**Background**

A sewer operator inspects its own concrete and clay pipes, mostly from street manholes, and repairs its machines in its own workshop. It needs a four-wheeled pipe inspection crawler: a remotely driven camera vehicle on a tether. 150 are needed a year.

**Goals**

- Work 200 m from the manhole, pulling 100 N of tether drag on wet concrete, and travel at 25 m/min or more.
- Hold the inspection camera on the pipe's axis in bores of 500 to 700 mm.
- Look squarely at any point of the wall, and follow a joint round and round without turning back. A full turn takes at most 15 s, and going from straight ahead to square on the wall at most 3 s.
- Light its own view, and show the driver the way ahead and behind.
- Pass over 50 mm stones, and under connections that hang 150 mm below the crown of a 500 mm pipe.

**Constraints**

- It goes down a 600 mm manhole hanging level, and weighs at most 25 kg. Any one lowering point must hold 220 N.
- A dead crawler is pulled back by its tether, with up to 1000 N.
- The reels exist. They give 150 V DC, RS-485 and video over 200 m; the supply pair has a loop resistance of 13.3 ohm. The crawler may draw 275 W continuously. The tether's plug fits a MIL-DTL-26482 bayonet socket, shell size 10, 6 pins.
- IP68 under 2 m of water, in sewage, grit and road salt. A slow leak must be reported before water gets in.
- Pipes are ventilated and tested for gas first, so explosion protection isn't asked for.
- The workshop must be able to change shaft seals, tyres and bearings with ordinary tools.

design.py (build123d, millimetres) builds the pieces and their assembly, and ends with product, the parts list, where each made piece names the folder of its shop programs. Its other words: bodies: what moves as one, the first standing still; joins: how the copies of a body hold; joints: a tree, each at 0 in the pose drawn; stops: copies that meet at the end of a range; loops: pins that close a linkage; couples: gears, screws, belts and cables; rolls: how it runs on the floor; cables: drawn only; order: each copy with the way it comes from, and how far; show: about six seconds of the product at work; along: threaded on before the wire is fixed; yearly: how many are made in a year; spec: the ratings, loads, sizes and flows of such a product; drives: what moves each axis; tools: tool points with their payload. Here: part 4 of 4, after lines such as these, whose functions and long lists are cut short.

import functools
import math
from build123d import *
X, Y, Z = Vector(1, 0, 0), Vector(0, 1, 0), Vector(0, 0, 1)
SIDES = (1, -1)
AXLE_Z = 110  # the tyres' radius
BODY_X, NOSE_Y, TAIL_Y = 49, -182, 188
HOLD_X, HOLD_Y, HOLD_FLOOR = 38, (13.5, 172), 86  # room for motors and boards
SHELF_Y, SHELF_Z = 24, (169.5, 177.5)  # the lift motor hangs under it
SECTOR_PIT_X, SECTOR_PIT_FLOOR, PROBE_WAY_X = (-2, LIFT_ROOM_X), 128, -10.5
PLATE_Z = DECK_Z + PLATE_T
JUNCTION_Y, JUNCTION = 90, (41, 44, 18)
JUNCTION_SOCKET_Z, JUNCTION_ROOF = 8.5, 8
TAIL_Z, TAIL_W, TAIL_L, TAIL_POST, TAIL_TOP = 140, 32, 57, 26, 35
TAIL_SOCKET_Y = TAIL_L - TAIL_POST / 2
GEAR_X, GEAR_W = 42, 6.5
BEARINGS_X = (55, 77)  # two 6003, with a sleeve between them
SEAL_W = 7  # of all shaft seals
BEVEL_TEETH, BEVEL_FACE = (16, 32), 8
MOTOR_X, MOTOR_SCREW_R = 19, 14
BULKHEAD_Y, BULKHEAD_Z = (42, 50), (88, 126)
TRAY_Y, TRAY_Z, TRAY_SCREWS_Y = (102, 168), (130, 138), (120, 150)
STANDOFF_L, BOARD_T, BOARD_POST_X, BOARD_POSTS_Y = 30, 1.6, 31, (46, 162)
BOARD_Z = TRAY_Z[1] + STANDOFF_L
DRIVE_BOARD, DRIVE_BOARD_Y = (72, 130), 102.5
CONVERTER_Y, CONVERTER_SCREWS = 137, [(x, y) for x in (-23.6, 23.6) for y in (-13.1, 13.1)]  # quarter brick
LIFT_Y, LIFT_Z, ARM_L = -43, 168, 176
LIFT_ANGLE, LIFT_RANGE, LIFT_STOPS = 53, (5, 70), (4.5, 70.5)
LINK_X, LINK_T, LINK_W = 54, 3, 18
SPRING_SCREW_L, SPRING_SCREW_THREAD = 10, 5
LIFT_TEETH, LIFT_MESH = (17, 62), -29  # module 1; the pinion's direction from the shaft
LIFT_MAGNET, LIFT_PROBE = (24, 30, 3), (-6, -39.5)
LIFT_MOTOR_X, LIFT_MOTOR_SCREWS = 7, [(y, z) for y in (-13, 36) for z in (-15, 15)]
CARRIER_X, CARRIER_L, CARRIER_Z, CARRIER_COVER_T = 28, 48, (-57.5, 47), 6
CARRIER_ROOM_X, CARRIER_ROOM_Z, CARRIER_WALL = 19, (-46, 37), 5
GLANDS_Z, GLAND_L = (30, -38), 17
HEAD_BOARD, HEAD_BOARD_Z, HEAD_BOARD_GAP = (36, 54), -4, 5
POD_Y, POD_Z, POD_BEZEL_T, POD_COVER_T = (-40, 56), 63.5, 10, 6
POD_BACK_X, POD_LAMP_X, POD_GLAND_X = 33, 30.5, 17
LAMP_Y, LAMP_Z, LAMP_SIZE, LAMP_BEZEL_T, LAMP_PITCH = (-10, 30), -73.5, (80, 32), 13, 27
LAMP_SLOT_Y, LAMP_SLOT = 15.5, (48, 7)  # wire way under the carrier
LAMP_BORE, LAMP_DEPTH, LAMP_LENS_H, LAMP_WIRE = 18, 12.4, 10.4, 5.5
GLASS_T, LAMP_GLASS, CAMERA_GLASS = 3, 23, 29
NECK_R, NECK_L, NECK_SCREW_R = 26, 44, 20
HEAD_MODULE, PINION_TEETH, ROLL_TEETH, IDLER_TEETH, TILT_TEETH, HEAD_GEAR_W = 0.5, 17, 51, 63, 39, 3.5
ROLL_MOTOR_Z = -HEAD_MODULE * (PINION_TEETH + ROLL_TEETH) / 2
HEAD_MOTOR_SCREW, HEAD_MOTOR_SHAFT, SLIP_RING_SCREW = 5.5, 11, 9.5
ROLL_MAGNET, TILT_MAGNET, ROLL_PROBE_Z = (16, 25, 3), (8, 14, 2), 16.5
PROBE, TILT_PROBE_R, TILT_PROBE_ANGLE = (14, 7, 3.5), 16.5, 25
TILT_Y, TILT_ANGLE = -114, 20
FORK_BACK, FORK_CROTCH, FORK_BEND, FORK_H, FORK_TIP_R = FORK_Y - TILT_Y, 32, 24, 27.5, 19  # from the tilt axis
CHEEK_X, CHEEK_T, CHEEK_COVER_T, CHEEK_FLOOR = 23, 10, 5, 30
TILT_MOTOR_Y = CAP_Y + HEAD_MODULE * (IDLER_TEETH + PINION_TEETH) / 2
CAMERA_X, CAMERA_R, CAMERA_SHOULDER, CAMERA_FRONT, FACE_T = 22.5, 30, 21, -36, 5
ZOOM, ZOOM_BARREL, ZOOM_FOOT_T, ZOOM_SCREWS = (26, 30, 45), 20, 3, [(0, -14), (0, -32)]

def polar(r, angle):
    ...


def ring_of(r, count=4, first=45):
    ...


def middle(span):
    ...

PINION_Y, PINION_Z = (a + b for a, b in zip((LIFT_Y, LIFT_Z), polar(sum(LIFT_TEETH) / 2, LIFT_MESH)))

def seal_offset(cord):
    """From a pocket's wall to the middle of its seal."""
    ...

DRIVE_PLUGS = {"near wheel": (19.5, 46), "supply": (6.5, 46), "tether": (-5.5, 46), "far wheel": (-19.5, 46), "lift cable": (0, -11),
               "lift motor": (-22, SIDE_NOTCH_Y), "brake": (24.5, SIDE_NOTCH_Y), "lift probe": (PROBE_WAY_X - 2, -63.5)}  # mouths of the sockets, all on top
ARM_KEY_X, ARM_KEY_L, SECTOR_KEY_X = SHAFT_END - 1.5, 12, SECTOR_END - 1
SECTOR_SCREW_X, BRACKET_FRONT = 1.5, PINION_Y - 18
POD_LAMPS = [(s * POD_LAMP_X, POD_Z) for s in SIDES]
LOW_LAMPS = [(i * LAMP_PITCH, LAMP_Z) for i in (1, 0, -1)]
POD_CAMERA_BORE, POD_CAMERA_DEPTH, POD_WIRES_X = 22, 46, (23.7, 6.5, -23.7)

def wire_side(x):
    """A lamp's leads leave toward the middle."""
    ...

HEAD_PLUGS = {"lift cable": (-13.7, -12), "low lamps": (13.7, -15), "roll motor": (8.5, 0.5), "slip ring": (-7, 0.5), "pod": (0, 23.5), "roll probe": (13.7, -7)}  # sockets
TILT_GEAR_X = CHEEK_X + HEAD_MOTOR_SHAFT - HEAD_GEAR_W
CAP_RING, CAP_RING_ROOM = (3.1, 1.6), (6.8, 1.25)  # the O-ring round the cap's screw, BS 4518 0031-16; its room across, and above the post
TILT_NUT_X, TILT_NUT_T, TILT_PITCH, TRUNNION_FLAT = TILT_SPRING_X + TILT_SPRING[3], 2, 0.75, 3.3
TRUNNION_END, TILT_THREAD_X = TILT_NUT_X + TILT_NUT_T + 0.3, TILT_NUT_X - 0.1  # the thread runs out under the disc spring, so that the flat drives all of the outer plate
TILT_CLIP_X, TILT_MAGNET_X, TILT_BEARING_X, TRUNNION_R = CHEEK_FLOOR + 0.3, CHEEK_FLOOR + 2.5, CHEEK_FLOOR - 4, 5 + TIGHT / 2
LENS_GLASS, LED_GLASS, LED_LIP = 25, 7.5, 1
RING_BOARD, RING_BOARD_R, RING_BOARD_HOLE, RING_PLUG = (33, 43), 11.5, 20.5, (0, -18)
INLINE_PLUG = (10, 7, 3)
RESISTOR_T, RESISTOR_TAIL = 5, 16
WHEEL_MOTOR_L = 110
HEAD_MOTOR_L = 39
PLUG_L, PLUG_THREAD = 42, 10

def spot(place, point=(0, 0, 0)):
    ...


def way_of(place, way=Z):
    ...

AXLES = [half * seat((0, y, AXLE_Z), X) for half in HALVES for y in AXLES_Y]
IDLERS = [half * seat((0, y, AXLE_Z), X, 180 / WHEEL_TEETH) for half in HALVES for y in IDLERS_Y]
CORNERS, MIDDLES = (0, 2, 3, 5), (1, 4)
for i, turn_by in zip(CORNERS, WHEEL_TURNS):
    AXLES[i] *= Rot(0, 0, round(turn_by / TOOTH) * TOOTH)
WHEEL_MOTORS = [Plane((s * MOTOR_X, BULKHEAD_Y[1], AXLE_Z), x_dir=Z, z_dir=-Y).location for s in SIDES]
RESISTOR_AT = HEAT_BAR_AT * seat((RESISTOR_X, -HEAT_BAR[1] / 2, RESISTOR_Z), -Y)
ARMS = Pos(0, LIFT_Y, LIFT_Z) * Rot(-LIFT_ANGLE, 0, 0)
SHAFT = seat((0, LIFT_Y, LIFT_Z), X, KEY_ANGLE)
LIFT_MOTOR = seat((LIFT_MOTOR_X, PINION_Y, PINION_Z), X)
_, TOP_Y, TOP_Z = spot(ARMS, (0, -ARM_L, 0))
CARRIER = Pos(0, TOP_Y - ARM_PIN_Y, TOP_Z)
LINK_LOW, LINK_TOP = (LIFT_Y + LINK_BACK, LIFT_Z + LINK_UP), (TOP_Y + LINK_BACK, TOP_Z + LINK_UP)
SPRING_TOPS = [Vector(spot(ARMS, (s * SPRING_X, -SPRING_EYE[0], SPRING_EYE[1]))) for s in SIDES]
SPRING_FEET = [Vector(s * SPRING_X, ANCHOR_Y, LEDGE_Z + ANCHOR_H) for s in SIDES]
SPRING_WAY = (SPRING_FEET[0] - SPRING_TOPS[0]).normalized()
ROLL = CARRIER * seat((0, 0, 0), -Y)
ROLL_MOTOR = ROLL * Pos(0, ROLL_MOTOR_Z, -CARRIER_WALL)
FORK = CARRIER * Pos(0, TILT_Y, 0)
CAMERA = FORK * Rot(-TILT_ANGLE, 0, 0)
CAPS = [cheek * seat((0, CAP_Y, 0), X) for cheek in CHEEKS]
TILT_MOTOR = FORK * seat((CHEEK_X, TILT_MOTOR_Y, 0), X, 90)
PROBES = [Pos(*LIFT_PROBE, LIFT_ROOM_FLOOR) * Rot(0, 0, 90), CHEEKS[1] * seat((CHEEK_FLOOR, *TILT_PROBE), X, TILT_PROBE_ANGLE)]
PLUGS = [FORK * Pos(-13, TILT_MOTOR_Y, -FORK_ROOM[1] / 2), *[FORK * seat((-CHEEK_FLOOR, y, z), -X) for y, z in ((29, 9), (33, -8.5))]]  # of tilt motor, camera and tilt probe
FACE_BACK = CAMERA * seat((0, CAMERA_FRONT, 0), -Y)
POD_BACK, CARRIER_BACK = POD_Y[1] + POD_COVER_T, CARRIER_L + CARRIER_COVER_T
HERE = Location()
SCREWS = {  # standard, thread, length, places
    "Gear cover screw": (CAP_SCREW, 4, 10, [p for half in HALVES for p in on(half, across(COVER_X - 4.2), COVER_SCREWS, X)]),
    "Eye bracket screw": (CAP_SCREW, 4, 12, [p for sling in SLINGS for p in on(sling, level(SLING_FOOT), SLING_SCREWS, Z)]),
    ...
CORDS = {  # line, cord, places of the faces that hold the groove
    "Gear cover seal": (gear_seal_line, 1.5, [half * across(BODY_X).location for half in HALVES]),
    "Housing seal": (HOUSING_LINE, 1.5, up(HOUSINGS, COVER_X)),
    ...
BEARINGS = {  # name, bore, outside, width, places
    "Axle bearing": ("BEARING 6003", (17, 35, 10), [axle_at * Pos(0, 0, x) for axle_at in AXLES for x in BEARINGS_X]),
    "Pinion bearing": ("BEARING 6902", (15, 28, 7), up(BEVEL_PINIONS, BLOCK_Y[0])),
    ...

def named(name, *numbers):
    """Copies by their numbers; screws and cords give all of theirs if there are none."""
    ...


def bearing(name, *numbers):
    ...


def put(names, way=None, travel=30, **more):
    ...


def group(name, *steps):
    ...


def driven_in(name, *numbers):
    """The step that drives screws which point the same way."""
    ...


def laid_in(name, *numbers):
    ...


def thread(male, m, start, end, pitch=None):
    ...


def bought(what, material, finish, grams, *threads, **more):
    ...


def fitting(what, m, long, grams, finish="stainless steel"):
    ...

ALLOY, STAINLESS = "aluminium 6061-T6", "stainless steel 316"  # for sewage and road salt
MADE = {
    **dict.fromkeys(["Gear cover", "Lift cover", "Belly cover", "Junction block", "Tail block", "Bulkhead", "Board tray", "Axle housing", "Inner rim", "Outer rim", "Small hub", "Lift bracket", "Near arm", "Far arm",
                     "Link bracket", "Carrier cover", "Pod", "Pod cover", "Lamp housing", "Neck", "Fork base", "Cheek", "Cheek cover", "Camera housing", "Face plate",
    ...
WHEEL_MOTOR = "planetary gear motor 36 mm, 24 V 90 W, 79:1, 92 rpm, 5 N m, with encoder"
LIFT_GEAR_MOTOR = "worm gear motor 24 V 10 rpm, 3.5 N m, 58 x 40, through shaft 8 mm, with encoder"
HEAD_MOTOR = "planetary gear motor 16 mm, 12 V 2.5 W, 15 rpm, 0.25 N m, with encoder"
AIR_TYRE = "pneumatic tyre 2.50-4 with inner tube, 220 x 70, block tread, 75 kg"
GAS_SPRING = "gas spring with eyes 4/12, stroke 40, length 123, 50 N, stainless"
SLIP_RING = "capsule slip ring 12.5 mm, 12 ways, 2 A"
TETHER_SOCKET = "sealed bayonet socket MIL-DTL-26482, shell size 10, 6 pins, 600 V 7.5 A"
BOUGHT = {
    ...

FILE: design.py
    "Standoff": bought("hexagon standoff M3 x 30, male-female, brass", "brass", "brass", 6, thread(True, 3, (0, 0, 0), (0, 0, -6)), thread(False, 3, (0, 0, STANDOFF_L), (0, 0, STANDOFF_L - 7))),
    "Tether socket": bought(TETHER_SOCKET, "stainless steel", "stainless steel", 22),
    "Socket insert": bought(TETHER_SOCKET, "brass and resin", "brass", 2),
    "Tow eye": fitting("eye bolt DIN580 M8, 140 kg, stainless A2, thread cut to 9", 8, 9, 46),
    "Lift cable plug": fitting("sealed push-pull plug in its M10 x 1 panel socket, 8 pins, 5 A", 10, PLUG_THREAD, 25, "chrome"),
    "Body fill valve": fitting("tank valve 8V1 with sealing ring, M8", 8, JUNCTION_ROOF, 11),
    "Body relief valve": fitting("pressure relief valve 0.5 bar with sealing ring, M10 x 1", 10, 10, 19),
    "Head fill valve": fitting("tank valve 5V1 with sealing ring, M6", 6, 7, 5),
    "Head relief valve": fitting("pressure relief valve 0.5 bar with sealing ring, M8", 8, 8, 11),
    "Lowering eye": fitting("small eye bolt M5 with collar, 40 kg, stainless A4", 5, 8, 4),
    "Roll probe": fitting("two-axis Hall angle probe M5 x 15, reads a ring magnet from the side, 5 V, analogue output", 5, 15, 4),
    "Angle probe": bought("two-axis Hall angle probe, flat, potted, reads a ring magnet from the side, 5 V, analogue output", "epoxy resin", "black plastic", 1),
    **{name: bought("ring magnet NdFeB {} x {} x {}, magnetised across".format(*size), "neodymium", "nickel", grams) for name, size, grams in (("Lift magnet", LIFT_MAGNET, 5.7), ("Roll magnet", ROLL_MAGNET, 6.5), ("Tilt magnet", TILT_MAGNET, 1.6))},
    "Inline plug": bought("keyed wire-to-wire plug and socket, 0.8 mm pitch, 6 ways, 0.7 A", "PA6", "white plastic", 0.4),
    "Cable gland": fitting("cable gland M10 x 1 with O-ring, IP68, for 4 to 6 mm", 10, 6, 12, "chrome"),
    "Rear camera": fitting("sealed bullet camera M12 x 1 with O-ring under its flange, 12 V 1 W, IP68", 12, 14, 14),
    "Rear lamp": fitting("sealed LED lamp M10 x 1 with O-ring under its flange, 12 V 2 W, 180 lm over 120 degrees, IP68", 10, 6, 8),
    "Rear camera nut": bought("panel nut M12 x 1, 14 across flats, 3 thick", "brass", "nickel", 1.5, thread(False, 12, (0, 0, 3), (0, 0, 0))),
    "Tilt nut": bought("panel nut M8 x 0.75, 11 across flats, 2 thick", "brass", "nickel", 1, thread(False, 8, (0, 0, TILT_NUT_T), (0, 0, 0), TILT_PITCH)),
    "Roll disc spring": bought("disc spring DIN 2093 C, 25 x 12.2 x 0.7, 600 N", "spring steel 51CrV4", "blackened spring steel", 2.1, flexible=True),
    "Tilt disc spring": bought("disc spring DIN 2093 B, 16 x 8.2 x 0.6, 410 N", "spring steel 51CrV4", "blackened spring steel", 0.7, flexible=True),
    "Tolerance ring": bought("tolerance ring 8 x 9.5 x 12 for overload protection, slips at 6 N m", "spring steel", "steel", 0.8, flexible=True),
    "Motor bush": bought("sintered bronze bush 3 x 6 x 4", "sintered bronze", "bronze", 0.6),
    "Arm shim": bought("shim ring DIN 988 12 x 18 x 1, stainless", "stainless steel", "stainless steel", 1.1),
    "Tilt shim": bought("shim for a bearing's inner ring 10 x 11.5 x 0.3, stainless", "stainless steel", "stainless steel", 0.06),
    "Cover dowel": {"bought": "ISO2338 4x10"},
    "Anchor pin": bought("slotted spring pin ISO 8752 3 x 10, heavy duty, stainless", "stainless spring steel", "stainless steel", 0.3, flexible=True),
    "Spring screw": bought("shoulder screw 4 x 10, M3, stainless, thread cut to 5", "stainless steel", "stainless steel", 2, thread(True, 3, (0, 0, -1.5), (0, 0, -SPRING_SCREW_THREAD))),
    **dict.fromkeys(["Neck dowel", "Block dowel", "Cheek dowel"], {"bought": "ISO2338 3x8"}),
    "Shelf dowel": {"bought": "ISO2338 3x12"},
    **{name: bought(f"rotary shaft seal {size} x {SEAL_W}, type DC with two sprung lips, stainless springs, 1 bar each way, nbr", "rubber", "black rubber", grams)
       for name, size, grams in (("Axle seal", "22 x 32", 6), ("Lift seal", "15 x 24", 3.5), ("Roll seal", "22 x 32", 6))},
    **{name: bought(f"parallel key DIN6885 A {w} x {w} x {long}, {steel}", steel, "steel", round(w * w * long * 0.007, 1)) for name, w, long, steel in (
        ("Gear key", 5, 10, "steel C45"), ("Bevel key", 5, 25, "steel C45"), ("Sector key", 5, 16, "steel C45"), ("Wheel key", 5, 16, STAINLESS), ("Arm key", 4, ARM_KEY_L, STAINLESS))},
    "Axle circlip": bought("shaft circlip DIN 471 17 x 1, groove 16.2 x 1.1", "spring steel", "blackened spring steel", 0.8, flexible=True),
    "Roll circlip": bought("shaft circlip DIN 471 12 x 1, groove 11.5 x 1.1", "spring steel", "blackened spring steel", 0.5, flexible=True),
    "Tilt circlip": bought("shaft circlip DIN 471 10 x 1, groove 9.6 x 1.1", "spring steel", "blackened spring steel", 0.35, flexible=True),
    "Bevel wheel": bought("straight bevel gear, module 1.5, 32 teeth, hardened C45, bore 17 with keyway", "steel C45", "blackened steel", 85),
    "Bevel pinion": bought("straight bevel gear, module 1.5, 16 teeth, hardened C45, hub ground to 15 m5, bore 8 with flat", "steel C45", "blackened steel", 34),
    "Wheel motor": bought(WHEEL_MOTOR, "steel", "grey zinc steel", 640, *[thread(False, 3, (*p, 0), (*p, -7)) for p in ring_of(MOTOR_SCREW_R)]),
    "Wheel motor shaft": bought(WHEEL_MOTOR, "steel C45", "steel", 12),
    "Lift motor": bought(LIFT_GEAR_MOTOR, "zinc alloy", "zinc alloy", 400, *[thread(False, 4, (*p, 0), (*p, -6)) for p in LIFT_MOTOR_SCREWS]),
    "Lift motor shaft": bought(LIFT_GEAR_MOTOR, "steel", "steel", 17),
    "Head motor": bought(HEAD_MOTOR, "steel", "nickel", 38, *[thread(False, 2, (s * HEAD_MOTOR_SCREW, 0, 0), (s * HEAD_MOTOR_SCREW, 0, -4)) for s in SIDES]),
    "Head motor shaft": bought(HEAD_MOTOR, "steel", "steel", 0.8),
    "Tyre": bought(AIR_TYRE, "rubber", "black rubber", 560),
    "Inner tube": bought(AIR_TYRE, "butyl rubber", "black rubber", 130, flexible=True),
    "Wheel washer": bought("large washer ISO 7093 M8 x 24, stainless", "stainless steel", "stainless steel", 6.3),
    "Pivot washer": bought("large washer ISO 7093 M4 x 12, stainless", "stainless steel", "stainless steel", 0.8),
    "Wire bush": bought("nylon shoulder bush 4.5 x 6 x 7, flange 9", "PA6", "white plastic", 0.15),
    "Board spacer": bought("spacer sleeve 2.2 x 4 x 5, brass", "brass", "brass", 0.4),
    "Arm bush": bought("flanged plain bush 8 x 10 x 10, flange 15, plastic", "filled pa6 with solid lubricant", "dark grey plastic", 0.55),
    "Link bush": bought("flanged plain bush 8 x 10 x 4, flange 15, plastic", "filled pa6 with solid lubricant", "dark grey plastic", 0.3),
    "Gas spring head": bought(GAS_SPRING, "stainless steel", "aluminium", 14),
    "Gas spring tube": bought(GAS_SPRING, "stainless steel", "black paint", 16),
    "Gas spring rod": bought(GAS_SPRING, "stainless steel", "blackened steel", 6),
    "Slip ring": bought(SLIP_RING, "plastic with gold contacts", "black plastic", 6),
    "Slip ring rotor": bought(SLIP_RING, "plastic with gold contacts", "black plastic", 2),
    "Front camera": bought("bullet camera module 22 mm, 12 V 1 W", "aluminium and glass", "dark grey plastic", 22),
    "Zoom block": bought("zoom block camera, 10 x optical, autofocus, barrel 20, two M2 holes in its top, 12 V 2.5 W", "plastic and glass", "#2c3470 plastic", 65,
                         *[thread(False, 2, (x, ZOOM[1] / 2, z), (x, ZOOM[1] / 2 - 4, z)) for x, z in ZOOM_SCREWS]),
    "Lamp lens": bought("LED collimator lens 17.6 mm with self-adhesive holder", "acrylic", "white plastic", 1.5),
    **{name: bought(f"toughened glass disc {d:g} x {GLASS_T}", "glass", "clear", round(d * d * GLASS_T * 0.002, 1))
       for name, d in (("Lamp glass", LAMP_GLASS), ("Pod glass", CAMERA_GLASS), ("Lens window", LENS_GLASS), ("LED window", LED_GLASS))},
    **{name: {"bought": f"ORING {glass - 3}x1.5"} for name, glass in (("Lamp cushion", LAMP_GLASS), ("Pod cushion", CAMERA_GLASS), ("Lens seal", LENS_GLASS))},
    "Cap seal": {"bought": "ORING 26.5x1"},
    "Cap screw seal": {"bought": f"ORING {CAP_RING[0]}x{CAP_RING[1]}"},
    "Post seal": {"bought": "ORING 4.5x1"},
    "Pin seal": {"bought": "ORING 6x1.5"},
    "Trunnion seal": {"bought": "ORING 10.7x1.5"},
    **{name: {"bought": f"{standard} M{m:g}x{long}", "finish": "stainless steel", "material": "stainless steel"} for name, (standard, m, long, _) in SCREWS.items()},
    **{name: bought(f"O-ring, NBR, {line(seal_offset(cord)).outer_wire().length / math.pi - cord:.1f} x {cord:g}", "rubber NBR", "black rubber", round(line().outer_wire().length * cord * cord * 0.001, 2))
       for name, (line, cord, _) in CORDS.items()},
    **{f"{name} {ring}": {"bought": what, **({} if what.startswith("BEARING") else {"material": "bearing steel", "finish": "steel", "grams": 1})} for name, (what, _, _) in BEARINGS.items() for ring in ("inner", "outer")},
}

AXLE_NAMES = ["near front", "near middle", "near rear", "far rear", "far middle", "far front"]
IDLER_NAMES = ["near front idler", "near rear idler", "far rear idler", "far front idler"]
SIDE_NAMES = ["near", "far"]
bodies, joints, joins, couples, loops = {"frame": ["Body-1"]}, [], [], [], []


def hinge(name, on_body, moves, at, axis, parts, **more):
    bodies[moves] = parts
    joints.append({"name": name, "type": "hinge", "on": on_body, "moves": moves, "at": tuple(at), "axis": tuple(axis), **more})


def gears(follows, drive, ratio, follower, driver):
    couples.append({"follows": follows, "drive": drive, "ratio": ratio, "between": [follower, driver]})


def axle_copy(i):
    return f"Corner axle-{CORNERS.index(i) + 1}" if i in CORNERS else f"Middle axle-{MIDDLES.index(i) + 1}"


def gear_key(i):
    return f"Gear key-{CORNERS.index(i) + 1}" if i in CORNERS else f"Bevel key-{MIDDLES.index(i) + 1}"


def numbers(index, each):
    return range(index * each + 1, (index + 1) * each + 1)


for i, name in enumerate(AXLE_NAMES):
    n = i + 1
    parts = [axle_copy(i), gear_key(i), *[f"{p}-{n}" for p in ("Wheel key", "Axle sleeve", "Axle gear", "Axle circlip", "Wheel washer", "Wheel screw")], *named("Axle bearing inner", *numbers(i, 2))]
    if i in CORNERS:
        w = CORNERS.index(i)
        parts += [f"{p}-{w + 1}" for p in ("Inner rim", "Outer rim", "Tyre", "Inner tube")] + named("Rim screw", *numbers(w, 4))
        joins += [[f"Tyre-{w + 1}", f"{rim}-{w + 1}", "press"] for rim in ("Inner rim", "Outer rim")]  # it is the tube's air that presses the beads on the rims
    else:
        w = MIDDLES.index(i) + 1
        parts += [f"{p}-{w}" for p in ("Bevel wheel", "Small hub", "Small tyre")]
        joins.append([f"Small tyre-{w}", f"Small hub-{w}", "glue"])
    hinge(f"{name} wheel", "frame", f"{name} axle", spot(AXLES[i], (0, 0, middle(BEARINGS_X) + 5)), X, parts)
    joins += [[f"Axle seal-{n}", f"Axle housing-{n}", "press"], *[[ring, axle_copy(i), "press"] for ring in named("Axle bearing inner", *numbers(i, 2))]]
for i, name in enumerate(IDLER_NAMES):
    n = i + 1
    hinge(name, "frame", name, spot(IDLERS[i], (0, 0, GEAR_X + 4)), X, [f"Idler gear-{n}", f"Idler bearing outer-{n}"])
    joins += [[f"Idler pin-{n}", f"Gear cover-{i // 2 + 1}", "press"], [f"Idler bearing inner-{n}", f"Idler pin-{n}", "press"], [f"Idler bearing outer-{n}", f"Idler gear-{n}", "press"]]
for k, (side, s) in enumerate(zip(SIDE_NAMES, SIDES)):
    n = k + 1
    hinge(f"{side} motor", "frame", f"{side} rotor", spot(WHEEL_MOTORS[k]), Y, [f"{p}-{n}" for p in ("Wheel motor shaft", "Bevel pinion", "Pinion bearing inner", "Pinion tail bearing inner")])
    train = [(f"{AXLE_NAMES[3 * k + j // 2]} wheel", f"Axle gear-{3 * k + j // 2 + 1}") if j % 2 == 0 else (IDLER_NAMES[2 * k + j // 2], f"Idler gear-{2 * k + j // 2 + 1}") for j in range(5)][::s]
    for (drive, driver), (follows, follower) in zip(train, train[1:]):
        gears(follows, drive, -1, follower, driver)
    gears(f"{side} motor", f"{side} middle wheel", -s * BEVEL_TEETH[1] / BEVEL_TEETH[0], f"Bevel pinion-{n}", f"Bevel wheel-{n}")
    joins += [[dowel, "Body-1", "press"] for dowel in named("Cover dowel", *numbers(k, 2))]
    joins += [[f"{name} {ring}-{n}", part, "press"] for name in ("Pinion bearing", "Pinion tail bearing") for ring, part in (("inner", f"Bevel pinion-{n}"), ("outer", "Pinion block-1"))]
    joins += [[f"Block dowel-{n}", "Bulkhead-1", "press"], [f"Shelf dowel-{n}", "Body-1", "press"], [f"Motor pad-{n}", "Motor saddle-1", "glue"]]

LIFT, LIFT_USED = ([a - LIFT_ANGLE for a in ends] for ends in (LIFT_STOPS, LIFT_RANGE))
hinge("lift", "frame", "arms", (0, LIFT_Y, LIFT_Z), -X, ["Lift shaft-1", "Lift sector-1", "Sector key-1", "Sector set screw-1", "Lift magnet-1", "Near arm-1", "Far arm-1",
      *[c for p in ("Arm key", "Arm shim", "Lift bearing inner", "Arm plate", "Arm plate screw", "Shaft washer", "Shaft screw", "Arm bush", "Spring screw") for c in named(p, 1, 2)]], range=LIFT)
hinge("lift motor", "frame", "lift rotor", spot(LIFT_MOTOR), X, ["Lift motor shaft-1", "Tolerance ring-1", "Lift pinion-1"])
gears("lift motor", "lift", LIFT_TEETH[1] / LIFT_TEETH[0], "Lift pinion-1", "Lift sector-1")
hinge("carrier", "arms", "carrier", (0, TOP_Y, TOP_Z), X, [
    *[f"{p}-1" for p in ("Carrier", "Carrier cover", "Head board", "Pod", "Pod bezel", "Pod cover", "Front camera", "Pod glass", "Pod cushion", "Rear camera", "Rear camera nut", "Rear lamp", "Lamp housing", "Lamp bezel",
                         "Neck", "Roll seal", "Roll probe", "Head motor", "Motor bush", "Slip ring")],
    *[c for p in ("Arm pin", "Link pin", "Neck dowel", "Roll bearing outer") for c in named(p, 1, 2)], *named("Cable gland", 1, 2, 3),
    *[c for p in ("Pivot washer", "Pivot screw", "Pin seal", "Board spacer") for c in named(p, 1, 2, 3, 4)], *[c for p in ("Lamp board", "Lamp lens", "Lamp glass", "Lamp cushion") for c in named(p, *numbers(0, 5))],
    *[c for p in ("Neck screw", "Roll motor screw", "Slip ring screw", "Head board screw", "Carrier cover screw", "Pod screw", "Pod bezel screw", "Pod cover screw", "Lamp screw", "Lamp bezel screw",
                  "Carrier seal", "Neck seal", "Lamp housing seal", "Pod cover seal", "Gas way seal", "Lamp glass seal", "Pod glass seal") for c in named(p)]], range=LIFT)
for k, (side, s) in enumerate(zip(SIDE_NAMES, SIDES)):
    n = k + 1
    hinge(f"{side} link", "frame", f"{side} link", (s * LINK_X, *LINK_LOW), -X, [f"Link-{n}", *named("Link bush", n, n + 2)], range=LIFT)
    loops.append({"between": [f"{side} link", "carrier"], "at": (s * LINK_X, *LINK_TOP), "axis": tuple(X)})
    hinge(f"{side} spring swing", "arms", f"{side} spring", SPRING_TOPS[k], X, [f"Gas spring head-{n}", f"Gas spring tube-{n}"], range=[-1, 12])
    bodies[f"{side} spring rod"] = [f"Gas spring rod-{n}"]
    joints.append({"name": f"{side} spring stroke", "type": "slide", "on": f"{side} spring", "moves": f"{side} spring rod", "at": tuple(SPRING_FEET[k]), "axis": tuple(SPRING_WAY), "range": [-26, 13.5]})
    loops.append({"between": [f"{side} spring rod", "frame"], "at": tuple(SPRING_FEET[k]), "axis": tuple(X)})
    joins += [[f"Lift seal-{n}", "Body-1", "press"], [f"Lift bearing inner-{n}", "Lift shaft-1", "press"], [f"Lift bearing outer-{n}", "Body-1", "press"], [f"Arm bush-{n}", f"{side.title()} arm-1", "press"],
              [f"Link stud-{n}", f"Link bracket-{n}", "press"], [f"Spring anchor-{n}", "Body-1", "press"], [f"Anchor pin-{n}", f"Spring anchor-{n}", "press"], *[[bush, f"Link-{n}", "press"] for bush in named("Link bush", n, n + 2)],
              [f"Neck dowel-{n}", "Neck-1", "press"], [f"Roll bearing inner-{n}", "Roll shaft-1", "press"], [f"Roll bearing outer-{n}", "Neck-1", "press"], [f"Head pinion-{n}", f"Head motor shaft-{n}", "glue"],
              [f"Motor bush-{n}", ("Carrier-1", "Cheek-1")[k], "press"], *[[dowel, "Fork base-1", "press"] for dowel in named("Cheek dowel", *numbers(k, 2))], [f"Cap post-{n}", f"Cheek-{n}", "press"], [f"Tilt bearing outer-{n}", f"Cheek-{n}", "press"]]
TRUNNION_COPIES = ["Drive trunnion-1", "Wire trunnion-1"]
hinge("head roll", "carrier", "fork", spot(ROLL, (0, 0, NECK_L / 2)), -Y, [
    *[f"{p}-1" for p in ("Roll shaft", "Roll sleeve", "Roll gear", "Roll disc spring", "Roll collar", "Roll magnet", "Roll circlip", "Slip ring rotor", "Fork base", "Head fill valve", "Head relief valve", "Wire bush")],
    *[f"{p}-2" for p in ("Head motor", "Motor bush", "Angle probe", "Probe screw")], *named("Inline plug", 1, 2, 3), *named("Cheek dowel", 1, 2, 3, 4),
    *[c for p in ("Roll bearing inner", "Roll plate", "Cheek", "Cheek cover", "Cheek cap", "Cap seal", "Cap screw seal", "Cap post", "Post seal", "Tilt bearing outer", "Trunnion seal") for c in named(p, 1, 2)],
    *[c for p in ("Fork screw", "Tilt motor screw", "Cheek screw", "Cap screw", "Fork pilot seal", "Fork seal", "Cheek seal") for c in named(p)]])
hinge("roll motor", "carrier", "roll rotor", spot(ROLL_MOTOR), -Y, ["Head motor shaft-1", "Head pinion-1"])
gears("roll motor", "head roll", -ROLL_TEETH / PINION_TEETH, "Head pinion-1", "Roll gear-1")
hinge("tilt", "fork", "camera", spot(FORK), -X, [
    *[f"{p}-1" for p in ("Camera housing", "Face plate", "Ring board", "Camera cradle", "Zoom block", "Lens window", "Lens seal", "Face seal", "Tilt gear", "Tilt disc spring", "Tilt nut", "Tilt shim", "Tilt circlip", "Tilt magnet")],
    *TRUNNION_COPIES, *named("Tilt bearing inner", 1, 2), *named("Tilt plate", 1, 2), *named("LED window", *numbers(0, 6)), *[c for p in ("Face screw", "Cradle screw", "Zoom screw") for c in named(p)]],
    range=[-90 - TILT_ANGLE, 90 - TILT_ANGLE])
hinge("tilt idler", "fork", "tilt idler", spot(CAPS[0], (0, 0, TILT_GEAR_X)), -X, ["Tilt idler-1"])
hinge("tilt motor", "fork", "tilt rotor", spot(TILT_MOTOR), -X, ["Head motor shaft-2", "Head pinion-2"])
gears("tilt idler", "tilt", -TILT_TEETH / IDLER_TEETH, "Tilt idler-1", "Tilt gear-1")
gears("tilt motor", "tilt idler", -IDLER_TEETH / PINION_TEETH, "Head pinion-2", "Tilt idler-1")
# Glue is retaining compound on the pinions' flats, under the magnets and in the clutch's nut, heat-conducting glue under the lamp boards, tape under their lenses and the gap pads, and sealant round the LED windows;
# rotor, bush, plugs and front camera get a dab of silicone, which lets the gas pass. The trunnions are pressed in with retaining compound too, which seals and locks them
joins += [["Socket insert-1", "Tether socket-1", "press"], ["Wire bush-1", "Cheek-2", "glue"], ["Roll seal-1", "Neck-1", "press"], ["Slip ring rotor-1", "Roll shaft-1", "glue"], ["Front camera-1", "Pod-1", "glue"],
          ["Bridge pad-1", "Heat bar-1", "glue"], ["Tilt nut-1", "Drive trunnion-1", "glue"], *[["Tolerance ring-1", part, "press"] for part in ("Lift pinion-1", "Lift motor shaft-1")],
          *[[f"{axis} magnet-1", hub, "glue"] for axis, hub in (("Lift", "Lift sector-1"), ("Roll", "Roll collar-1"), ("Tilt", "Wire trunnion-1"))],
          *[[f"Inline plug-{n}", room, "glue"] for n, room in enumerate(("Fork base-1", "Cheek-2", "Cheek-2"), 1)], *[[glass, "Face plate-1", "glue"] for glass in named("LED window", *numbers(0, 6))],
          *[[trunnion, part, "press"] for n, trunnion in enumerate(TRUNNION_COPIES, 1) for part in ("Camera housing-1", f"Tilt bearing inner-{n}")],
          *[[f"Lamp board-{n}", part, "glue"] for n in numbers(0, 5) for part in ("Pod-1" if n <= len(POD_LAMPS) else "Lamp housing-1", f"Lamp lens-{n}")]]


def side_steps(k):
    """One gear cover with its three axles and five gears."""
    out, n = X * SIDES[k], k + 1
    axles, idlers = range(3 * k, 3 * k + 3), numbers(k, 2)
    steps = [group(f"axle {i + 1}", put(f"Axle housing-{i + 1}"), put(bearing("Axle bearing", 2 * i + 2), -out, 40), put(f"Axle sleeve-{i + 1}", -out), put(bearing("Axle bearing", 2 * i + 1), -out),
                   put(axle_copy(i), out, 80), put(f"Axle seal-{i + 1}", out, 35), put([gear_key(i), f"Wheel key-{i + 1}"], way_of(AXLES[i], X), 10)) for i in axles]
    steps += [group(f"idler {j}", put(f"Idler gear-{j}"), put(bearing("Idler bearing", j), out, 10)) for j in idlers]
    return [*steps, group(f"{SIDE_NAMES[k]} side", put(f"Gear cover-{n}"), put(named("Idler pin", *idlers), -out), laid_in("Housing seal", *numbers(k, 3)),
                          *[put(f"@axle {i + 1}", out, 45) for i in axles], driven_in("Housing screw", *numbers(k, 12)), *[put(f"@idler {j}", -out, 15) for j in idlers],
                          put(named("Axle gear", *numbers(k, 3)), -out, 35), put(f"Bevel wheel-{n}", -out), put(named("Axle circlip", *numbers(k, 3)), -out, 8), put(f"Eye bracket-{n}", Z, 10), driven_in("Eye bracket screw", *numbers(k, 2)))]


def wheel_steps(w):
    i, n = CORNERS[w], w + 1
    out = Vector(way_of(AXLES[i]))
    return [group(f"wheel {n}", put(f"Inner rim-{n}"), put([f"Tyre-{n}", f"Inner tube-{n}"], out, 70), put(f"Outer rim-{n}", out, 50), driven_in("Rim screw", *numbers(w, 4))),
            put(f"@wheel {n}", out, 80)]


def lift_steps(k):
    out, n, side = X * SIDES[k], k + 1, SIDE_NAMES[k]
    spring = [f"Gas spring {p}-{n}" for p in ("head", "tube", "rod")]
    return [group(f"{side} arm", put(f"{side.title()} arm-1"), put(f"Arm bush-{n}", -out), put(f"Arm plate-{n}", way_of(ARMS), 10), driven_in("Arm plate screw", n)),
            put(f"@{side} arm", out), put(f"Shaft washer-{n}", out), driven_in("Shaft screw", n),
            put(spring, way_of(ARMS, -Z * 0.5 - Y * 0.3), 25), put(f"Anchor pin-{n}", out, 15), put(f"Spring screw-{n}", out, 18),
            group(f"{side} link", put(f"Link-{n}"), put(named("Link bush", n, n + 2), -out, 8)), put(f"@{side} link", out, 15),
            put(named("Pivot washer", n, n + 2, n + 4), out, 8), driven_in("Pivot screw", n, n + 2, n + 4), put(f"Lowering eye-{n}", Z, 10)]


def cheek_steps(k):
    out, n = X * SIDES[k], k + 1
    drive = [put("Motor bush-2", out, 8), put(["Head motor-2", "Head motor shaft-2"], -out, 15), driven_in("Tilt motor screw"), put("Head pinion-2", out, 8)] if k == 0 else [
        put("Wire bush-1", out, 12), put("Angle probe-2", out, 8), driven_in("Probe screw", 2)]
    return [group(f"post {n}", put(f"Cap post-{n}"), put(f"Post seal-{n}", out, 12)),
            group(f"cheek {n}", put(f"Cheek-{n}"), put(f"@post {n}", -out, 15), put(f"Trunnion seal-{n}", out, 10), put(bearing("Tilt bearing", n), out, 10), *drive)]


def cover_steps(k):
    out, n = X * SIDES[k], k + 1
    return [laid_in("Cheek seal", n), put(f"Cheek cover-{n}", out, 10), driven_in("Cheek screw", *numbers(k, 4)),
            group(f"cap {n}", put(f"Cheek cap-{n}"), put([f"Cap seal-{n}", f"Cap screw seal-{n}"], -out, 5)), put(f"@cap {n}", out, 10), driven_in("Cap screw", n)]


def lamp_steps(*lamps):
    return [put(named("Lamp board", *lamps), -Y, 15), put(named("Lamp lens", *lamps), -Y, 15), laid_in("Lamp glass seal", *lamps), put(named("Lamp glass", *lamps), -Y, 8), put(named("Lamp cushion", *lamps), -Y, 5)]


LOOK = Vector(way_of(FACE_BACK))
order = [
    put("Body-1"),
    group("tail", put("Tail block-1"), laid_in("Tail seal"), laid_in("Socket seal"), put(["Tether socket-1", "Socket insert-1"], Z, 15), driven_in("Socket screw")),
    put("@tail", Y), driven_in("Tail screw"), put("Tow eye-1", Y, 15),
    put("Motor saddle-1", Z, 105), driven_in("Saddle screw", 1, 2), driven_in("Saddle screw", 3, 4), put(named("Motor pad", 1, 2), Z, 100),
    group("pinions", put("Pinion block-1"), put(bearing("Pinion tail bearing", 1, 2), -Y, 20), put(bearing("Pinion bearing", 1, 2), -Y, 12), put(named("Bevel pinion", 1, 2), -Y, 20)),
    group("wheel motors", put("Bulkhead-1"), *[put([f"Wheel motor-{n}", f"Wheel motor shaft-{n}"], Y) for n in (1, 2)], driven_in("Wheel motor screw"),
          put(named("Block dowel", 1, 2), -Y, 10), put("@pinions", -Y, 25), driven_in("Block screw")),
    put("@wheel motors", path=[(0, 8, 0), (0, 0, 110)]), driven_in("Bulkhead screw", 1, 2), driven_in("Bulkhead screw", 3, 4),
    put("Angle probe-1", Z, 45), driven_in("Probe screw", 1),
    group("lift pinion", put("Lift pinion-1"), put("Tolerance ring-1", X, 15)),
    group("lift drive", put("Lift bracket-1"), put(["Lift motor-1", "Lift motor shaft-1"], -X, 25), driven_in("Lift motor screw"), put("@lift pinion", X, 20)),
    put("@lift drive", path=[(0, 0, -0.4), (0, 58, 0), (0, 0, 70)]), put(named("Shelf dowel", 1, 2), Z, 20), driven_in("Shelf screw"), driven_in("Foot screw"),
    group("sector", put("Lift sector-1"), put("Lift magnet-1", -X, 8)), put("@sector", path=[(-0.8, *polar(-2.6, LIFT_MESH)), (0, 0, 60)]),
    group("lift shaft", put("Lift shaft-1"), put("Sector key-1", way_of(SHAFT, X), 10)), put("@lift shaft", X, 110), driven_in("Sector set screw"),
    *[step for n, s in enumerate(SIDES, 1) for step in (put(bearing("Lift bearing", n), X * s, 35), put(f"Lift seal-{n}", X * s), put(f"Arm shim-{n}", X * s, 20))], put(named("Arm key", 1, 2), way_of(SHAFT, X), 10),
    group("tray", put("Board tray-1"), put("Converter-1", Z), driven_in("Converter screw"), put(named("Standoff", 3, 4), Z, 10),
          put("Heat bar-1", Z, 10), driven_in("Heat bar screw"), put("Brake resistor-1", -Y, 10), driven_in("Resistor screw"), put("Bridge pad-1", Z, 5)),
    put("@tray", Z, 70), driven_in("Tray screw", 1, 2), driven_in("Tray screw", 3, 4), put(named("Standoff", 1, 2), Z, 70), put("Drive board-1", Z), driven_in("Board screw"),
    *[step for k, s in enumerate(SIDES) for step in (*side_steps(k), put(named("Cover dowel", *numbers(k, 2)), X * s, 12), laid_in("Gear cover seal", k + 1), put(f"@{SIDE_NAMES[k]} side", X * s, 40), driven_in("Gear cover screw", *numbers(k, 12)))],
    group("belly", put("Belly cover-1"), laid_in("Belly seal")), put("@belly", -Z, 10), driven_in("Belly screw"),
    laid_in("Lift cover seal"), put("Lift cover-1", Z), driven_in("Lift cover screw"),
    group("junction", put("Junction block-1"), laid_in("Junction seal"), put("Body fill valve-1", Z, 10), put("Lift cable plug-1", -Y, 12)),
    group("top", put("Top plate-1"), put("@junction", Z), driven_in("Junction screw"), put("Body relief valve-1", Z, 12)),
    laid_in("Top plate seal"), put("@top", Z), driven_in("Top plate screw"),
    put(named("Spring anchor", 1, 2), Z, 10),

    *[step for n, s in enumerate(SIDES, 1) for step in (group(f"bracket {n}", put(f"Link bracket-{n}"), put(f"Link stud-{n}", -X * s, 20)), put(f"@bracket {n}", X * s, 15), driven_in("Bracket screw", n))],
    group("face", put("Face plate-1"), put("Lens seal-1", -LOOK, 8), put(["Lens window-1", *named("LED window", *numbers(0, 6))], -LOOK, 8), put("Ring board-1", -LOOK, 10),
          put("Camera cradle-1", -LOOK, 10), driven_in("Cradle screw"), put("Zoom block-1", -LOOK, 45), driven_in("Zoom screw")),
    group("camera", put("Camera housing-1"), put(TRUNNION_COPIES[0], X, 10), put(TRUNNION_COPIES[1], -X, 10), laid_in("Face seal"), put("@face", LOOK, 60), driven_in("Face screw")),
    *cheek_steps(0), *cheek_steps(1),
    group("fork", put("Fork base-1"), put(["Head fill valve-1", "Head relief valve-1"], Z, 10), *[put(named("Cheek dowel", *numbers(k, 2)), X * s, 10) for k, s in enumerate(SIDES)],
          laid_in("Fork pilot seal"), put("Roll shaft-1", Y, 10), driven_in("Fork screw")),
    group("collar", put("Roll collar-1"), put("Roll magnet-1", Y, 8)),
    # The roll shaft is pressed in against a tube on the rear inner ring; the sleeve backs the front one
    group("neck", put("Neck-1"), put(bearing("Roll bearing", 1), Y, 25), put("Roll sleeve-1", -Y), put(bearing("Roll bearing", 2), -Y, 20), put("Roll seal-1", -Y, 12), put(named("Neck dowel", 1, 2), Y, 10),
          put("@fork", -Y, 50), *[put(part, Y, 16) for part in ("@collar", "Roll disc spring-1", "Roll plate-2", "Roll gear-1", "Roll plate-1", "Roll circlip-1")]),
    group("carrier cover", put("Carrier cover-1"), put(named("Cable gland", 1, 2), Y, 10), put(named("Board spacer", 1, 2, 3, 4), -Y, 8), put("Head board-1", -Y, 10), driven_in("Head board screw")),
    group("lamp", put("Lamp housing-1"), *lamp_steps(3, 4, 5), put("Lamp bezel-1", -Y, 10), driven_in("Lamp bezel screw"), laid_in("Lamp housing seal")),
    group("pod cover", put("Pod cover-1"), put("Rear lamp-1", Y, 10), put(["Cable gland-3", "Rear camera-1"], Y, 18), put("Rear camera nut-1", -Y, 12)),
    group("pod", put("Pod-1"), *lamp_steps(1, 2), put("Front camera-1", -Y, 35), laid_in("Pod glass seal"), put("Pod glass-1", -Y, 8), put("Pod cushion-1", -Y, 5), put("Pod bezel-1", -Y, 10), driven_in("Pod bezel screw"),
          laid_in("Pod cover seal"), put("@pod cover", Y, 15), driven_in("Pod cover screw"), laid_in("Gas way seal")),
    *[group(f"pin {n}", put(pin), put(f"Pin seal-{n}", -X * s, 12)) for n, (pin, s) in enumerate(zip(named("Arm pin", 1, 2) + named("Link pin", 1, 2), SIDES * 2), 1)],
    # The slip ring goes in while the fork is open, and its leads are plugged before the cheeks' covers go on; the carrier's cover comes last, after the lamp's leads
    group("carrier", put("Carrier-1"), put("Motor bush-1", -Y, 8), put(["Head motor-1", "Head motor shaft-1"], Y, 60), driven_in("Roll motor screw"), put("Head pinion-1", -Y, 8),
          laid_in("Neck seal"), put("@neck", -Y, 12), driven_in("Neck screw"), put(["Slip ring-1", "Slip ring rotor-1"], Y, 60), driven_in("Slip ring screw"), put("Roll probe-1", Y, 60),
          laid_in("Fork seal", 1), laid_in("Fork seal", 2), put("@cheek 1", X, 50), put("Inline plug-1", -X, 20), put("@camera", -X, 80), put("@cheek 2", -X, 20),
          *[put(part, -X, 10) for part in ("Tilt shim-1", "Tilt circlip-1", "Tilt magnet-1", named("Inline plug", 2, 3))],
          *[put(part, X, 10) for part in ("Tilt plate-1", "Tilt gear-1", "Tilt plate-2", "Tilt disc spring-1", "Tilt nut-1", "Tilt idler-1")], *cover_steps(0), *cover_steps(1),
          put("@lamp", -Z, 10), driven_in("Lamp screw"), put("@pod", Z, 10), driven_in("Pod screw"), laid_in("Carrier seal"), put("@carrier cover", Y, 15), driven_in("Carrier cover screw"),
          *[put(f"@pin {n}", X * s, 12) for n, s in enumerate(SIDES * 2, 1)]),
    put("@carrier", Z, 60), *lift_steps(0), *lift_steps(1),
    *[step for n, s in enumerate(SIDES, 1) for step in (group(f"small wheel {n}", put(f"Small hub-{n}"), put(f"Small tyre-{n}", -X * s)), put(f"@small wheel {n}", X * s, 65))],
    *[step for w in range(4) for step in wheel_steps(w)],
    *[step for k, s in enumerate(SIDES) for step in (put(named("Wheel washer", *numbers(k, 3)), X * s, 50), driven_in("Wheel screw", *numbers(k, 3)))],
]


def way(body, place, *points):
    """Points of a cable on one body, each with the cable's heading there."""
    return [[body, spot(place, point), way_of(place, Vector(heading).normalized())] for point, heading in points]


def cable(d, *ways, finish="black rubber"):
    return {"d": d, "finish": finish, "through": [point for part in ways for point in part]}


def wire(d, body, place, *points):
    return cable(d, way(body, place, *points), finish="grey plastic")


def drive_plug(name, above=4):
    x, y = DRIVE_PLUGS[name]
    return x, DRIVE_BOARD_Y + y, BOARD_Z + BOARD_T + above


def head_plug(name):
    x, z = HEAD_PLUGS[name]
    return x, CARRIER_L - HEAD_BOARD_GAP - BOARD_T - 4, HEAD_BOARD_Z + z


def over_the_notch(name, k=0):
    x, y, z = drive_plug(name)
    return [((x + k, y + 15.5, z - 10), Z), ((x + k, y + 5.5, z), -Y), ((x + k, y - 5, z), -Y)]


def over_the_side(name, k=0):
    x, y, z = drive_plug(name, 2.8)
    s = math.copysign(1, x)
    return [((s * (HOLD_X - 3), y + k, z - 7), Z), ((s * (HOLD_X - 10), y + k, z), -X * s), ((x - s * 5, y + k, z), -X * s)]


def service_loop(x, name):
    """Over the top of the carrier's room and back along its front wall: the cover is held 40 off while its plugs are mated."""
    plug = head_plug(name)
    return [((0.6 * x, 31, 22), Z), ((0.75 * x, 22, 31), -Y), ((x, 13, 22), -Z), ((x, 13, plug[2] + 9), -Z), ((x, 22, plug[2]), Y), (plug, Y)]


def plug_end(n, s, k=0):
    """Where a lead meets an inline plug, from the tilt axis."""
    return spot(FORK.inverse() * PLUGS[n], (s * INLINE_PLUG[0] / 2, k, INLINE_PLUG[2] / 2))


def from_the_tether(x):
    y = TAIL_Y + TAIL_SOCKET_Y
    return [((x, y, TAIL_Z + TAIL_TOP - 8), -Z), ((x, y, TAIL_Z + 9), -Z), ((x, y - 9, TAIL_Z), -Y), ((x, HOLD_Y[1] + 3, TAIL_Z + 1), -Y)]


def low_lamp_lead(x, lane):
    x += wire_side(x) * LAMP_WIRE
    y, side = LAMP_SLOT_Y + 1, Vector(x, 0, 0)
    along = [((lane + math.copysign(5, x), y, LAMP_Z + 6), side), ((x - math.copysign(5, x), y, LAMP_Z), side)] if abs(x) > 10 else [((x, y, LAMP_Z + 5), -Z)]
    return wire(1.2, "carrier", CARRIER, (head_plug("low lamps"), -Y), ((14.5, 18, -19), -Y), ((14.5, 10, -27), -Z), ((14.5, 18, -35), Y), ((8, 30, -31), -X), ((lane, 23.5, -30), -Y),
                ((lane, y, -37), -Z), ((lane, y, CARRIER_ROOM_Z[0] + 2), -Z), ((lane, y, CARRIER_Z[0] - 3), -Z), *along,
                ((x, y - 5, LAMP_Z), -Y), ((x, LAMP_Y[0] + LAMP_DEPTH, LAMP_Z), -Y))


def pod_lead(end_x, end_y, hole_x):
    over = [((POD_GLAND_X - 5, POD_Y[1] - 10, POD_Z), -X), ((hole_x + 4.5, POD_Y[1] - 10.5, POD_Z), -X)] if hole_x < 0 else []
    return wire(1.2, "carrier", CARRIER, ((POD_GLAND_X, POD_Y[1], POD_Z), -Y), *over, ((hole_x, POD_Y[1] - 15, POD_Z), -Y), ((hole_x, 5, POD_Z), -Y), ((end_x, end_y, POD_Z), -Y))


def into_the_fork(s, k):
    """From the slip ring, through the hollow roll shaft and over (s = 1) or under the tilt motor."""
    return [((k, -7 - TILT_Y, 1.5 * s), -Y), ((k, FORK_BACK - 1, 1.5 * s), -Y), ((k + 1, TILT_MOTOR_Y + 7.5 - k, 8 * s), (-0.2, -1, 0.7 * s))]


def through_the_bush(k, z, n):
    """From the slip ring to a plug under the far cheek's cover."""
    end = plug_end(n, 1, k)
    return wire(1, "fork", FORK, *into_the_fork(1, k + z), ((CHEEK_X - HEAD_MOTOR_L + 1, TILT_MOTOR_Y + k, 10 + z), -X), ((-CHEEK_X, TILT_MOTOR_Y + k, z), -X), ((-CHEEK_FLOOR, TILT_MOTOR_Y + k, z), -X),
                ((WIRE_X, TILT_MOTOR_Y + k - 2, z + 0.35 * end[2]), (0, -0.6, math.copysign(1, z))), (end, -Y))


def camera_lead(k):
    """From its plug, over the magnet and through the hollow trunnion."""
    cheek = [(plug_end(1, -1, k), -Y), ((WIRE_X + 0.4, 11.5, 2 + k), (-0.3, -1, -0.4)), ((-TRUNNION_END + 0.5, 4, k), -Y), ((-TILT_MAGNET_X, 0, k), X)]
    return cable(1, way("fork", FORK, *cheek), way("camera", CAMERA, ((-CAMERA_X, 0, k), X), ((-ZOOM[0] / 2, 0, k), X)), finish="grey plastic")


PAIR = (-1, 1)  # two wires or flat cables side by side
MOTOR_LEADS = (-2.1, 0, 2.1)  # plus, the encoder's cable, minus
CONVERTER_PLUG_Y, CONVERTER_PLUG_Z = CONVERTER_Y + 17.5, TRAY_Z[1] + 15
PLUG_Y, PLUG_Z = JUNCTION_Y - JUNCTION[1] / 2, PLATE_Z + JUNCTION_SOCKET_Z
GLAND_Y, WIRE_X = CARRIER_BACK + GLAND_L, -CHEEK_FLOOR - 3.5
# Supply: 150 V DC from the reel's isolated, fused and insulation-monitored source, on one pair of the tether; the hull is bonded to the tether's screen by the socket's shell.
# Full load is 275 W: over 200 m of AWG 20 pair (13.3 ohm) 120 V and 2.3 A arrive, and 110 V and 3 A at the converter's limit.
# The stop button is on the reel and cuts this supply; the drive board's watchdog stops all motors if the RS-485 line falls silent.
# 24 V 12.5 A: the converter, through a 15 A fuse; 9.5 A are drawn at full load, and the controller holds the bridges' sum under 12 A. 12 V 3 A and 5 V 0.5 A: regulators on the drive board. The head board makes its own 5 V.
# Braking: from 26.5 V a comparator on the drive board switches the 10 ohm resistor across the rail (70 W), by the resistor's leads; a suppressor takes the spikes.
# Wheel motors and encoders (3.8 A, limited to 6.5 A, and to less when the thermistor beside the bridges passes 70 C): a DRV8873 each on the drive board, by the wheel motors' leads.
# A changeover relay each, on the drive board under the top plate's pocket, joins motor and bridge only while the wheel is driven; at rest and without power it shorts the motor.
# Lift motor and encoder (0.8 A, limited to 1.4 A; its worm is the brake): DRV8871 on the drive board, by the lift motor's leads. Lift angle probe: an analogue input there, by its own lead.
# Inclinometer: on the drive board. Pressure sensors: one on each board; the body, and the head with carrier, lamp and pod, are filled with dry gas to 0.3 bar.
# Cameras (12 V 0.4 A): their video runs through the lift cable and the tether.
# Roll and tilt motors and encoders (0.2 A, 0.3 A when a clutch slips): TB6612 on the head board, by the roll motor lead and through the slip ring. Their angle probes: analogue inputs there, by the same ways.
# Lamps (12 V 0.8 A, dimmed to 0.63 A while the rear lamp takes its 0.17 A), rear lamp and ring light (12 V 0.1 A): a MOSFET each on the head board, by the lamp leads, the pod cable and the slip ring.
cables = [
    wire(2.5, "frame", HERE, *from_the_tether(1.5), ((-3, CONVERTER_PLUG_Y, CONVERTER_PLUG_Z), -Y)),
    wire(2.5, "frame", HERE, *from_the_tether(-1.5), *over_the_notch("tether")),
    wire(3, "frame", HERE, ((drive_plug("supply")[0], CONVERTER_PLUG_Y, CONVERTER_PLUG_Z), Y), *over_the_notch("supply")),
    *[wire(2, "frame", HERE, ((s * MOTOR_X + k, BULKHEAD_Y[1] + WHEEL_MOTOR_L + 1.5, AXLE_Z + 9), Z), ((s * MOTOR_X + k, TRAY_Y[1] - 5, TRAY_Z[1] + 2), Z), *over_the_notch(f"{side} wheel", k))
      for s, side in zip(SIDES, SIDE_NAMES) for k in MOTOR_LEADS],
    *[wire(1.5, "frame", HERE, (spot(LIFT_MOTOR, (105, k, -16.5)), Y), ((-16.5, 103.5, PINION_Z + k), -X), ((-27, 103, PINION_Z + 3 + k), (-1, -0.3, 0.5)), *over_the_side("lift motor", -k)) for k in MOTOR_LEADS],
    *[wire(1.5, "frame", HERE, (spot(RESISTOR_AT, (RESISTOR_TAIL, k, RESISTOR_T / 2)), X), ((34, 100.5, 158 + k), (0.3, -1, 0.5)), *over_the_side("brake", k)) for k in PAIR],
    wire(1.2, "frame", HERE, (spot(PROBES[0], (PROBE[0] / 2, 0, PROBE[2] / 2)), Y), ((-7, BRACKET_FRONT - 2, 154), Z), ((PROBE_WAY_X, BRACKET_FRONT - 2, 166.5), Z),
         ((PROBE_WAY_X, BRACKET_FRONT + 2.5, SHELF_Z[0] + 1.3), Y), ((PROBE_WAY_X, SHELF_Y + 2, SHELF_Z[0] + 1.3), Y), (drive_plug("lift probe", 2.5), Y)),
    wire(3, "frame", HERE, (drive_plug("lift cable", 7), Z), ((0, drive_plug("lift cable")[1], PLUG_Z - 10), Z), ((0, JUNCTION_Y - 8.5, PLUG_Z - 0.5), -Y), ((0, PLUG_Y + PLUG_THREAD, PLUG_Z - 0.5), -Y)),
    # The lift cable hangs free for 220 from plug to gland, and the lowest lift takes 200 of that; its loop is drawn as if it turned with the arms
    cable(5, way("frame", HERE, ((0, PLUG_Y - PLUG_L, PLUG_Z), -Y), ((0, -18, PLUG_Z + 1), -Y)),
          way("arms", HERE, ((0, -53, 238), Z), ((0, -30, 278), Z), ((0, -48, 296), -Y)), way("carrier", CARRIER, ((0, GLAND_Y, GLANDS_Z[1]), -Y), ((0, CARRIER_L, GLANDS_Z[1]), -Y))),
    cable(4, way("carrier", CARRIER, ((0, CARRIER_L, GLANDS_Z[0]), Y), ((0, GLAND_Y, GLANDS_Z[0]), Y), ((7, 108, 9), Y), ((11, 132, 28), Z), ((POD_GLAND_X, POD_BACK + GLAND_L + 5, POD_Z), -Y), ((POD_GLAND_X, POD_Y[1], POD_Z), -Y))),
    wire(2.5, "carrier", CARRIER, ((0, CARRIER_L, GLANDS_Z[1]), -Y), ((-6, 30, GLANDS_Z[1]), (-0.6, -1, 0.2)), ((-13.5, 21, -26), Z), ((head_plug("lift cable")[0], 31, head_plug("lift cable")[2]), Y), (head_plug("lift cable"), Y)),
    wire(1.5, "carrier", CARRIER, (head_plug("pod"), -Y), ((0, 32, middle((head_plug("pod")[2], GLANDS_Z[0]))), Z), ((0, 37.5, GLANDS_Z[0]), Y), ((0, CARRIER_L, GLANDS_Z[0]), Y)),
    wire(1.5, "carrier", CARRIER, ((5, CARRIER_WALL + 25, ROLL_MOTOR_Z + 5.8), (0.2, 0, 1)), *service_loop(11, "roll motor")),
    wire(1.2, "carrier", CARRIER, ((0, CARRIER_WALL + 6, ROLL_PROBE_Z), Y), ((2, 22, 12), (0.3, 1, -0.4)), *service_loop(15.5, "roll probe")),
    wire(2.5, "carrier", CARRIER, ((-2.5, CARRIER_WALL + 19, 1), Y), ((-3.5, 32, 9.5), Z), *service_loop(-11, "slip ring")),
    *[low_lamp_lead(x, lane) for (x, _), lane in zip(LOW_LAMPS, (1.6, 0, -1.6))],
    *[pod_lead(x + wire_side(x) * LAMP_WIRE, POD_Y[0] + LAMP_DEPTH, -wire_side(x) * POD_WIRES_X[0]) for x, _ in POD_LAMPS],
    pod_lead(POD_WIRES_X[1], POD_Y[0] + 28, POD_WIRES_X[1]),
    wire(1.2, "carrier", CARRIER, ((POD_GLAND_X, POD_Y[1], POD_Z - 1.5), -Y), ((POD_GLAND_X - 8, POD_Y[1] - 12.5, POD_Z - 3), -X), ((4.5 - POD_GLAND_X, POD_Y[1] - 12.5, POD_Z - 3), -X), ((-POD_GLAND_X, POD_BACK - 14, POD_Z - 3), Y)),
    wire(1.2, "carrier", CARRIER, ((POD_GLAND_X, POD_Y[1], POD_Z + 1.5), -Y), ((POD_GLAND_X - 7, POD_Y[1] - 8, POD_Z + 3), -X), ((5, POD_Y[1] - 8, POD_Z + 3), -X), ((0, POD_Y[1], POD_Z + 3), Y)),
    *[wire(1, "fork", FORK, *into_the_fork(-1, k), (plug_end(0, 1, -k), -X)) for k in PAIR],
    *[wire(1, "fork", FORK, (plug_end(0, -1, k), -X), ((-21.8, TILT_MOTOR_Y + k, -9.5), Z), ((CHEEK_X - HEAD_MOTOR_L, TILT_MOTOR_Y + 4 * k, -3), X)) for k in PAIR],
    *[through_the_bush(k, 0.7, 1) for k in PAIR], through_the_bush(0, -1, 2),
    wire(1, "fork", FORK, (plug_end(2, -1), -Y), (spot(FORK.inverse() * PROBES[1], (PROBE[0] / 2, 0, PROBE[2] / 2)), way_of(PROBES[1], -X))),
    *[camera_lead(k) for k in PAIR],
    *[wire(1, "camera", CAMERA, ((k, CAMERA_FRONT + 16, -15), -Z), ((k, CAMERA_FRONT + 12, RING_PLUG[1] - 0.8), -Y), ((k, CAMERA_FRONT + BOARD_T + 4, RING_PLUG[1]), -Y)) for k in PAIR],
]
product = {
    "name": "Pipe inspection crawler",
    "yearly": 150,
    "pieces": {**{name: {"folder": name.lower().replace(" ", "_"), **piece} for name, piece in MADE.items()}, **BOUGHT},
    "bodies": bodies,
    "joins": joins,
    "joints": joints,
    "stops": [{"joint": "lift", "at": at, "between": ["Lift sector-1", wall]} for at, wall in zip(LIFT, ("Lift bracket-1", "Body-1"))],
    "loops": loops,
    "couples": couples,
    "rolls": {"along": (0, -1, 0), "wheels": [[f"{AXLE_NAMES[i]} wheel", f"Tyre-{w + 1}"] for w, i in enumerate(CORNERS)]},
    # Each wheel motor turns the middle axle, and the gears take its torque to both tyres of that side; it is listed at the front wheel
    # The lift has no brake but its self-locking worm
    # Lift, roll and tilt each slip at or just over their peak, and an absolute probe behind each clutch reads the true angle
    "drives": [
        *[{"joint": f"{side} front wheel", "by": [f"Wheel motor-{n}", f"Wheel motor shaft-{n}"], "rated": 9, "peak": 14, "speed": 276} for n, side in enumerate(SIDE_NAMES, 1)],
        {"joint": "lift", "by": ["Lift motor-1", "Lift motor shaft-1"], "rated": 12, "peak": 20, "speed": 16, "brake": True},
        {"joint": "head roll", "by": ["Head motor-1", "Head motor shaft-1"], "rated": 0.7, "peak": 1.1, "speed": 30},
        {"joint": "tilt", "by": ["Head motor-2", "Head motor shaft-2"], "rated": 0.5, "peak": 0.8, "speed": 39},
    ],
    "tools": [{"on": "Face plate-1", "at": spot(FACE_BACK, (0, 0, FACE_T)), "payload_kg": 0}],
    "cables": cables,
    "order": order,
    "show": [
        {"move": {"lift": LIFT_USED[0], "tilt": -TILT_ANGLE}, "seconds": 1.2},
        {"light": True, "seconds": 0.3},
        {"move": {"roll": 400}, "seconds": 1.8},
        {"move": {"lift": LIFT_USED[1]}, "seconds": 1.3},
        {"move": {"tilt": 80 - TILT_ANGLE}, "seconds": 0.8},
        {"move": {"head roll": 360}, "seconds": 2},
        {"move": {"lift": 0, "tilt": 0}, "seconds": 0.8},
    ],
    "spec": {"grams": 22000, "volts": 150, "watts": 275, "ip": 68, "loads": [{"on": "Tow eye-1", "newtons": 1000, "way": (0, 1, 0)}, *[{"on": eye, "newtons": 220, "way": (0, 0, 1)} for eye in named("Lowering eye", 1, 2)], {"in": "Body-1", "bar": 1}]},
}
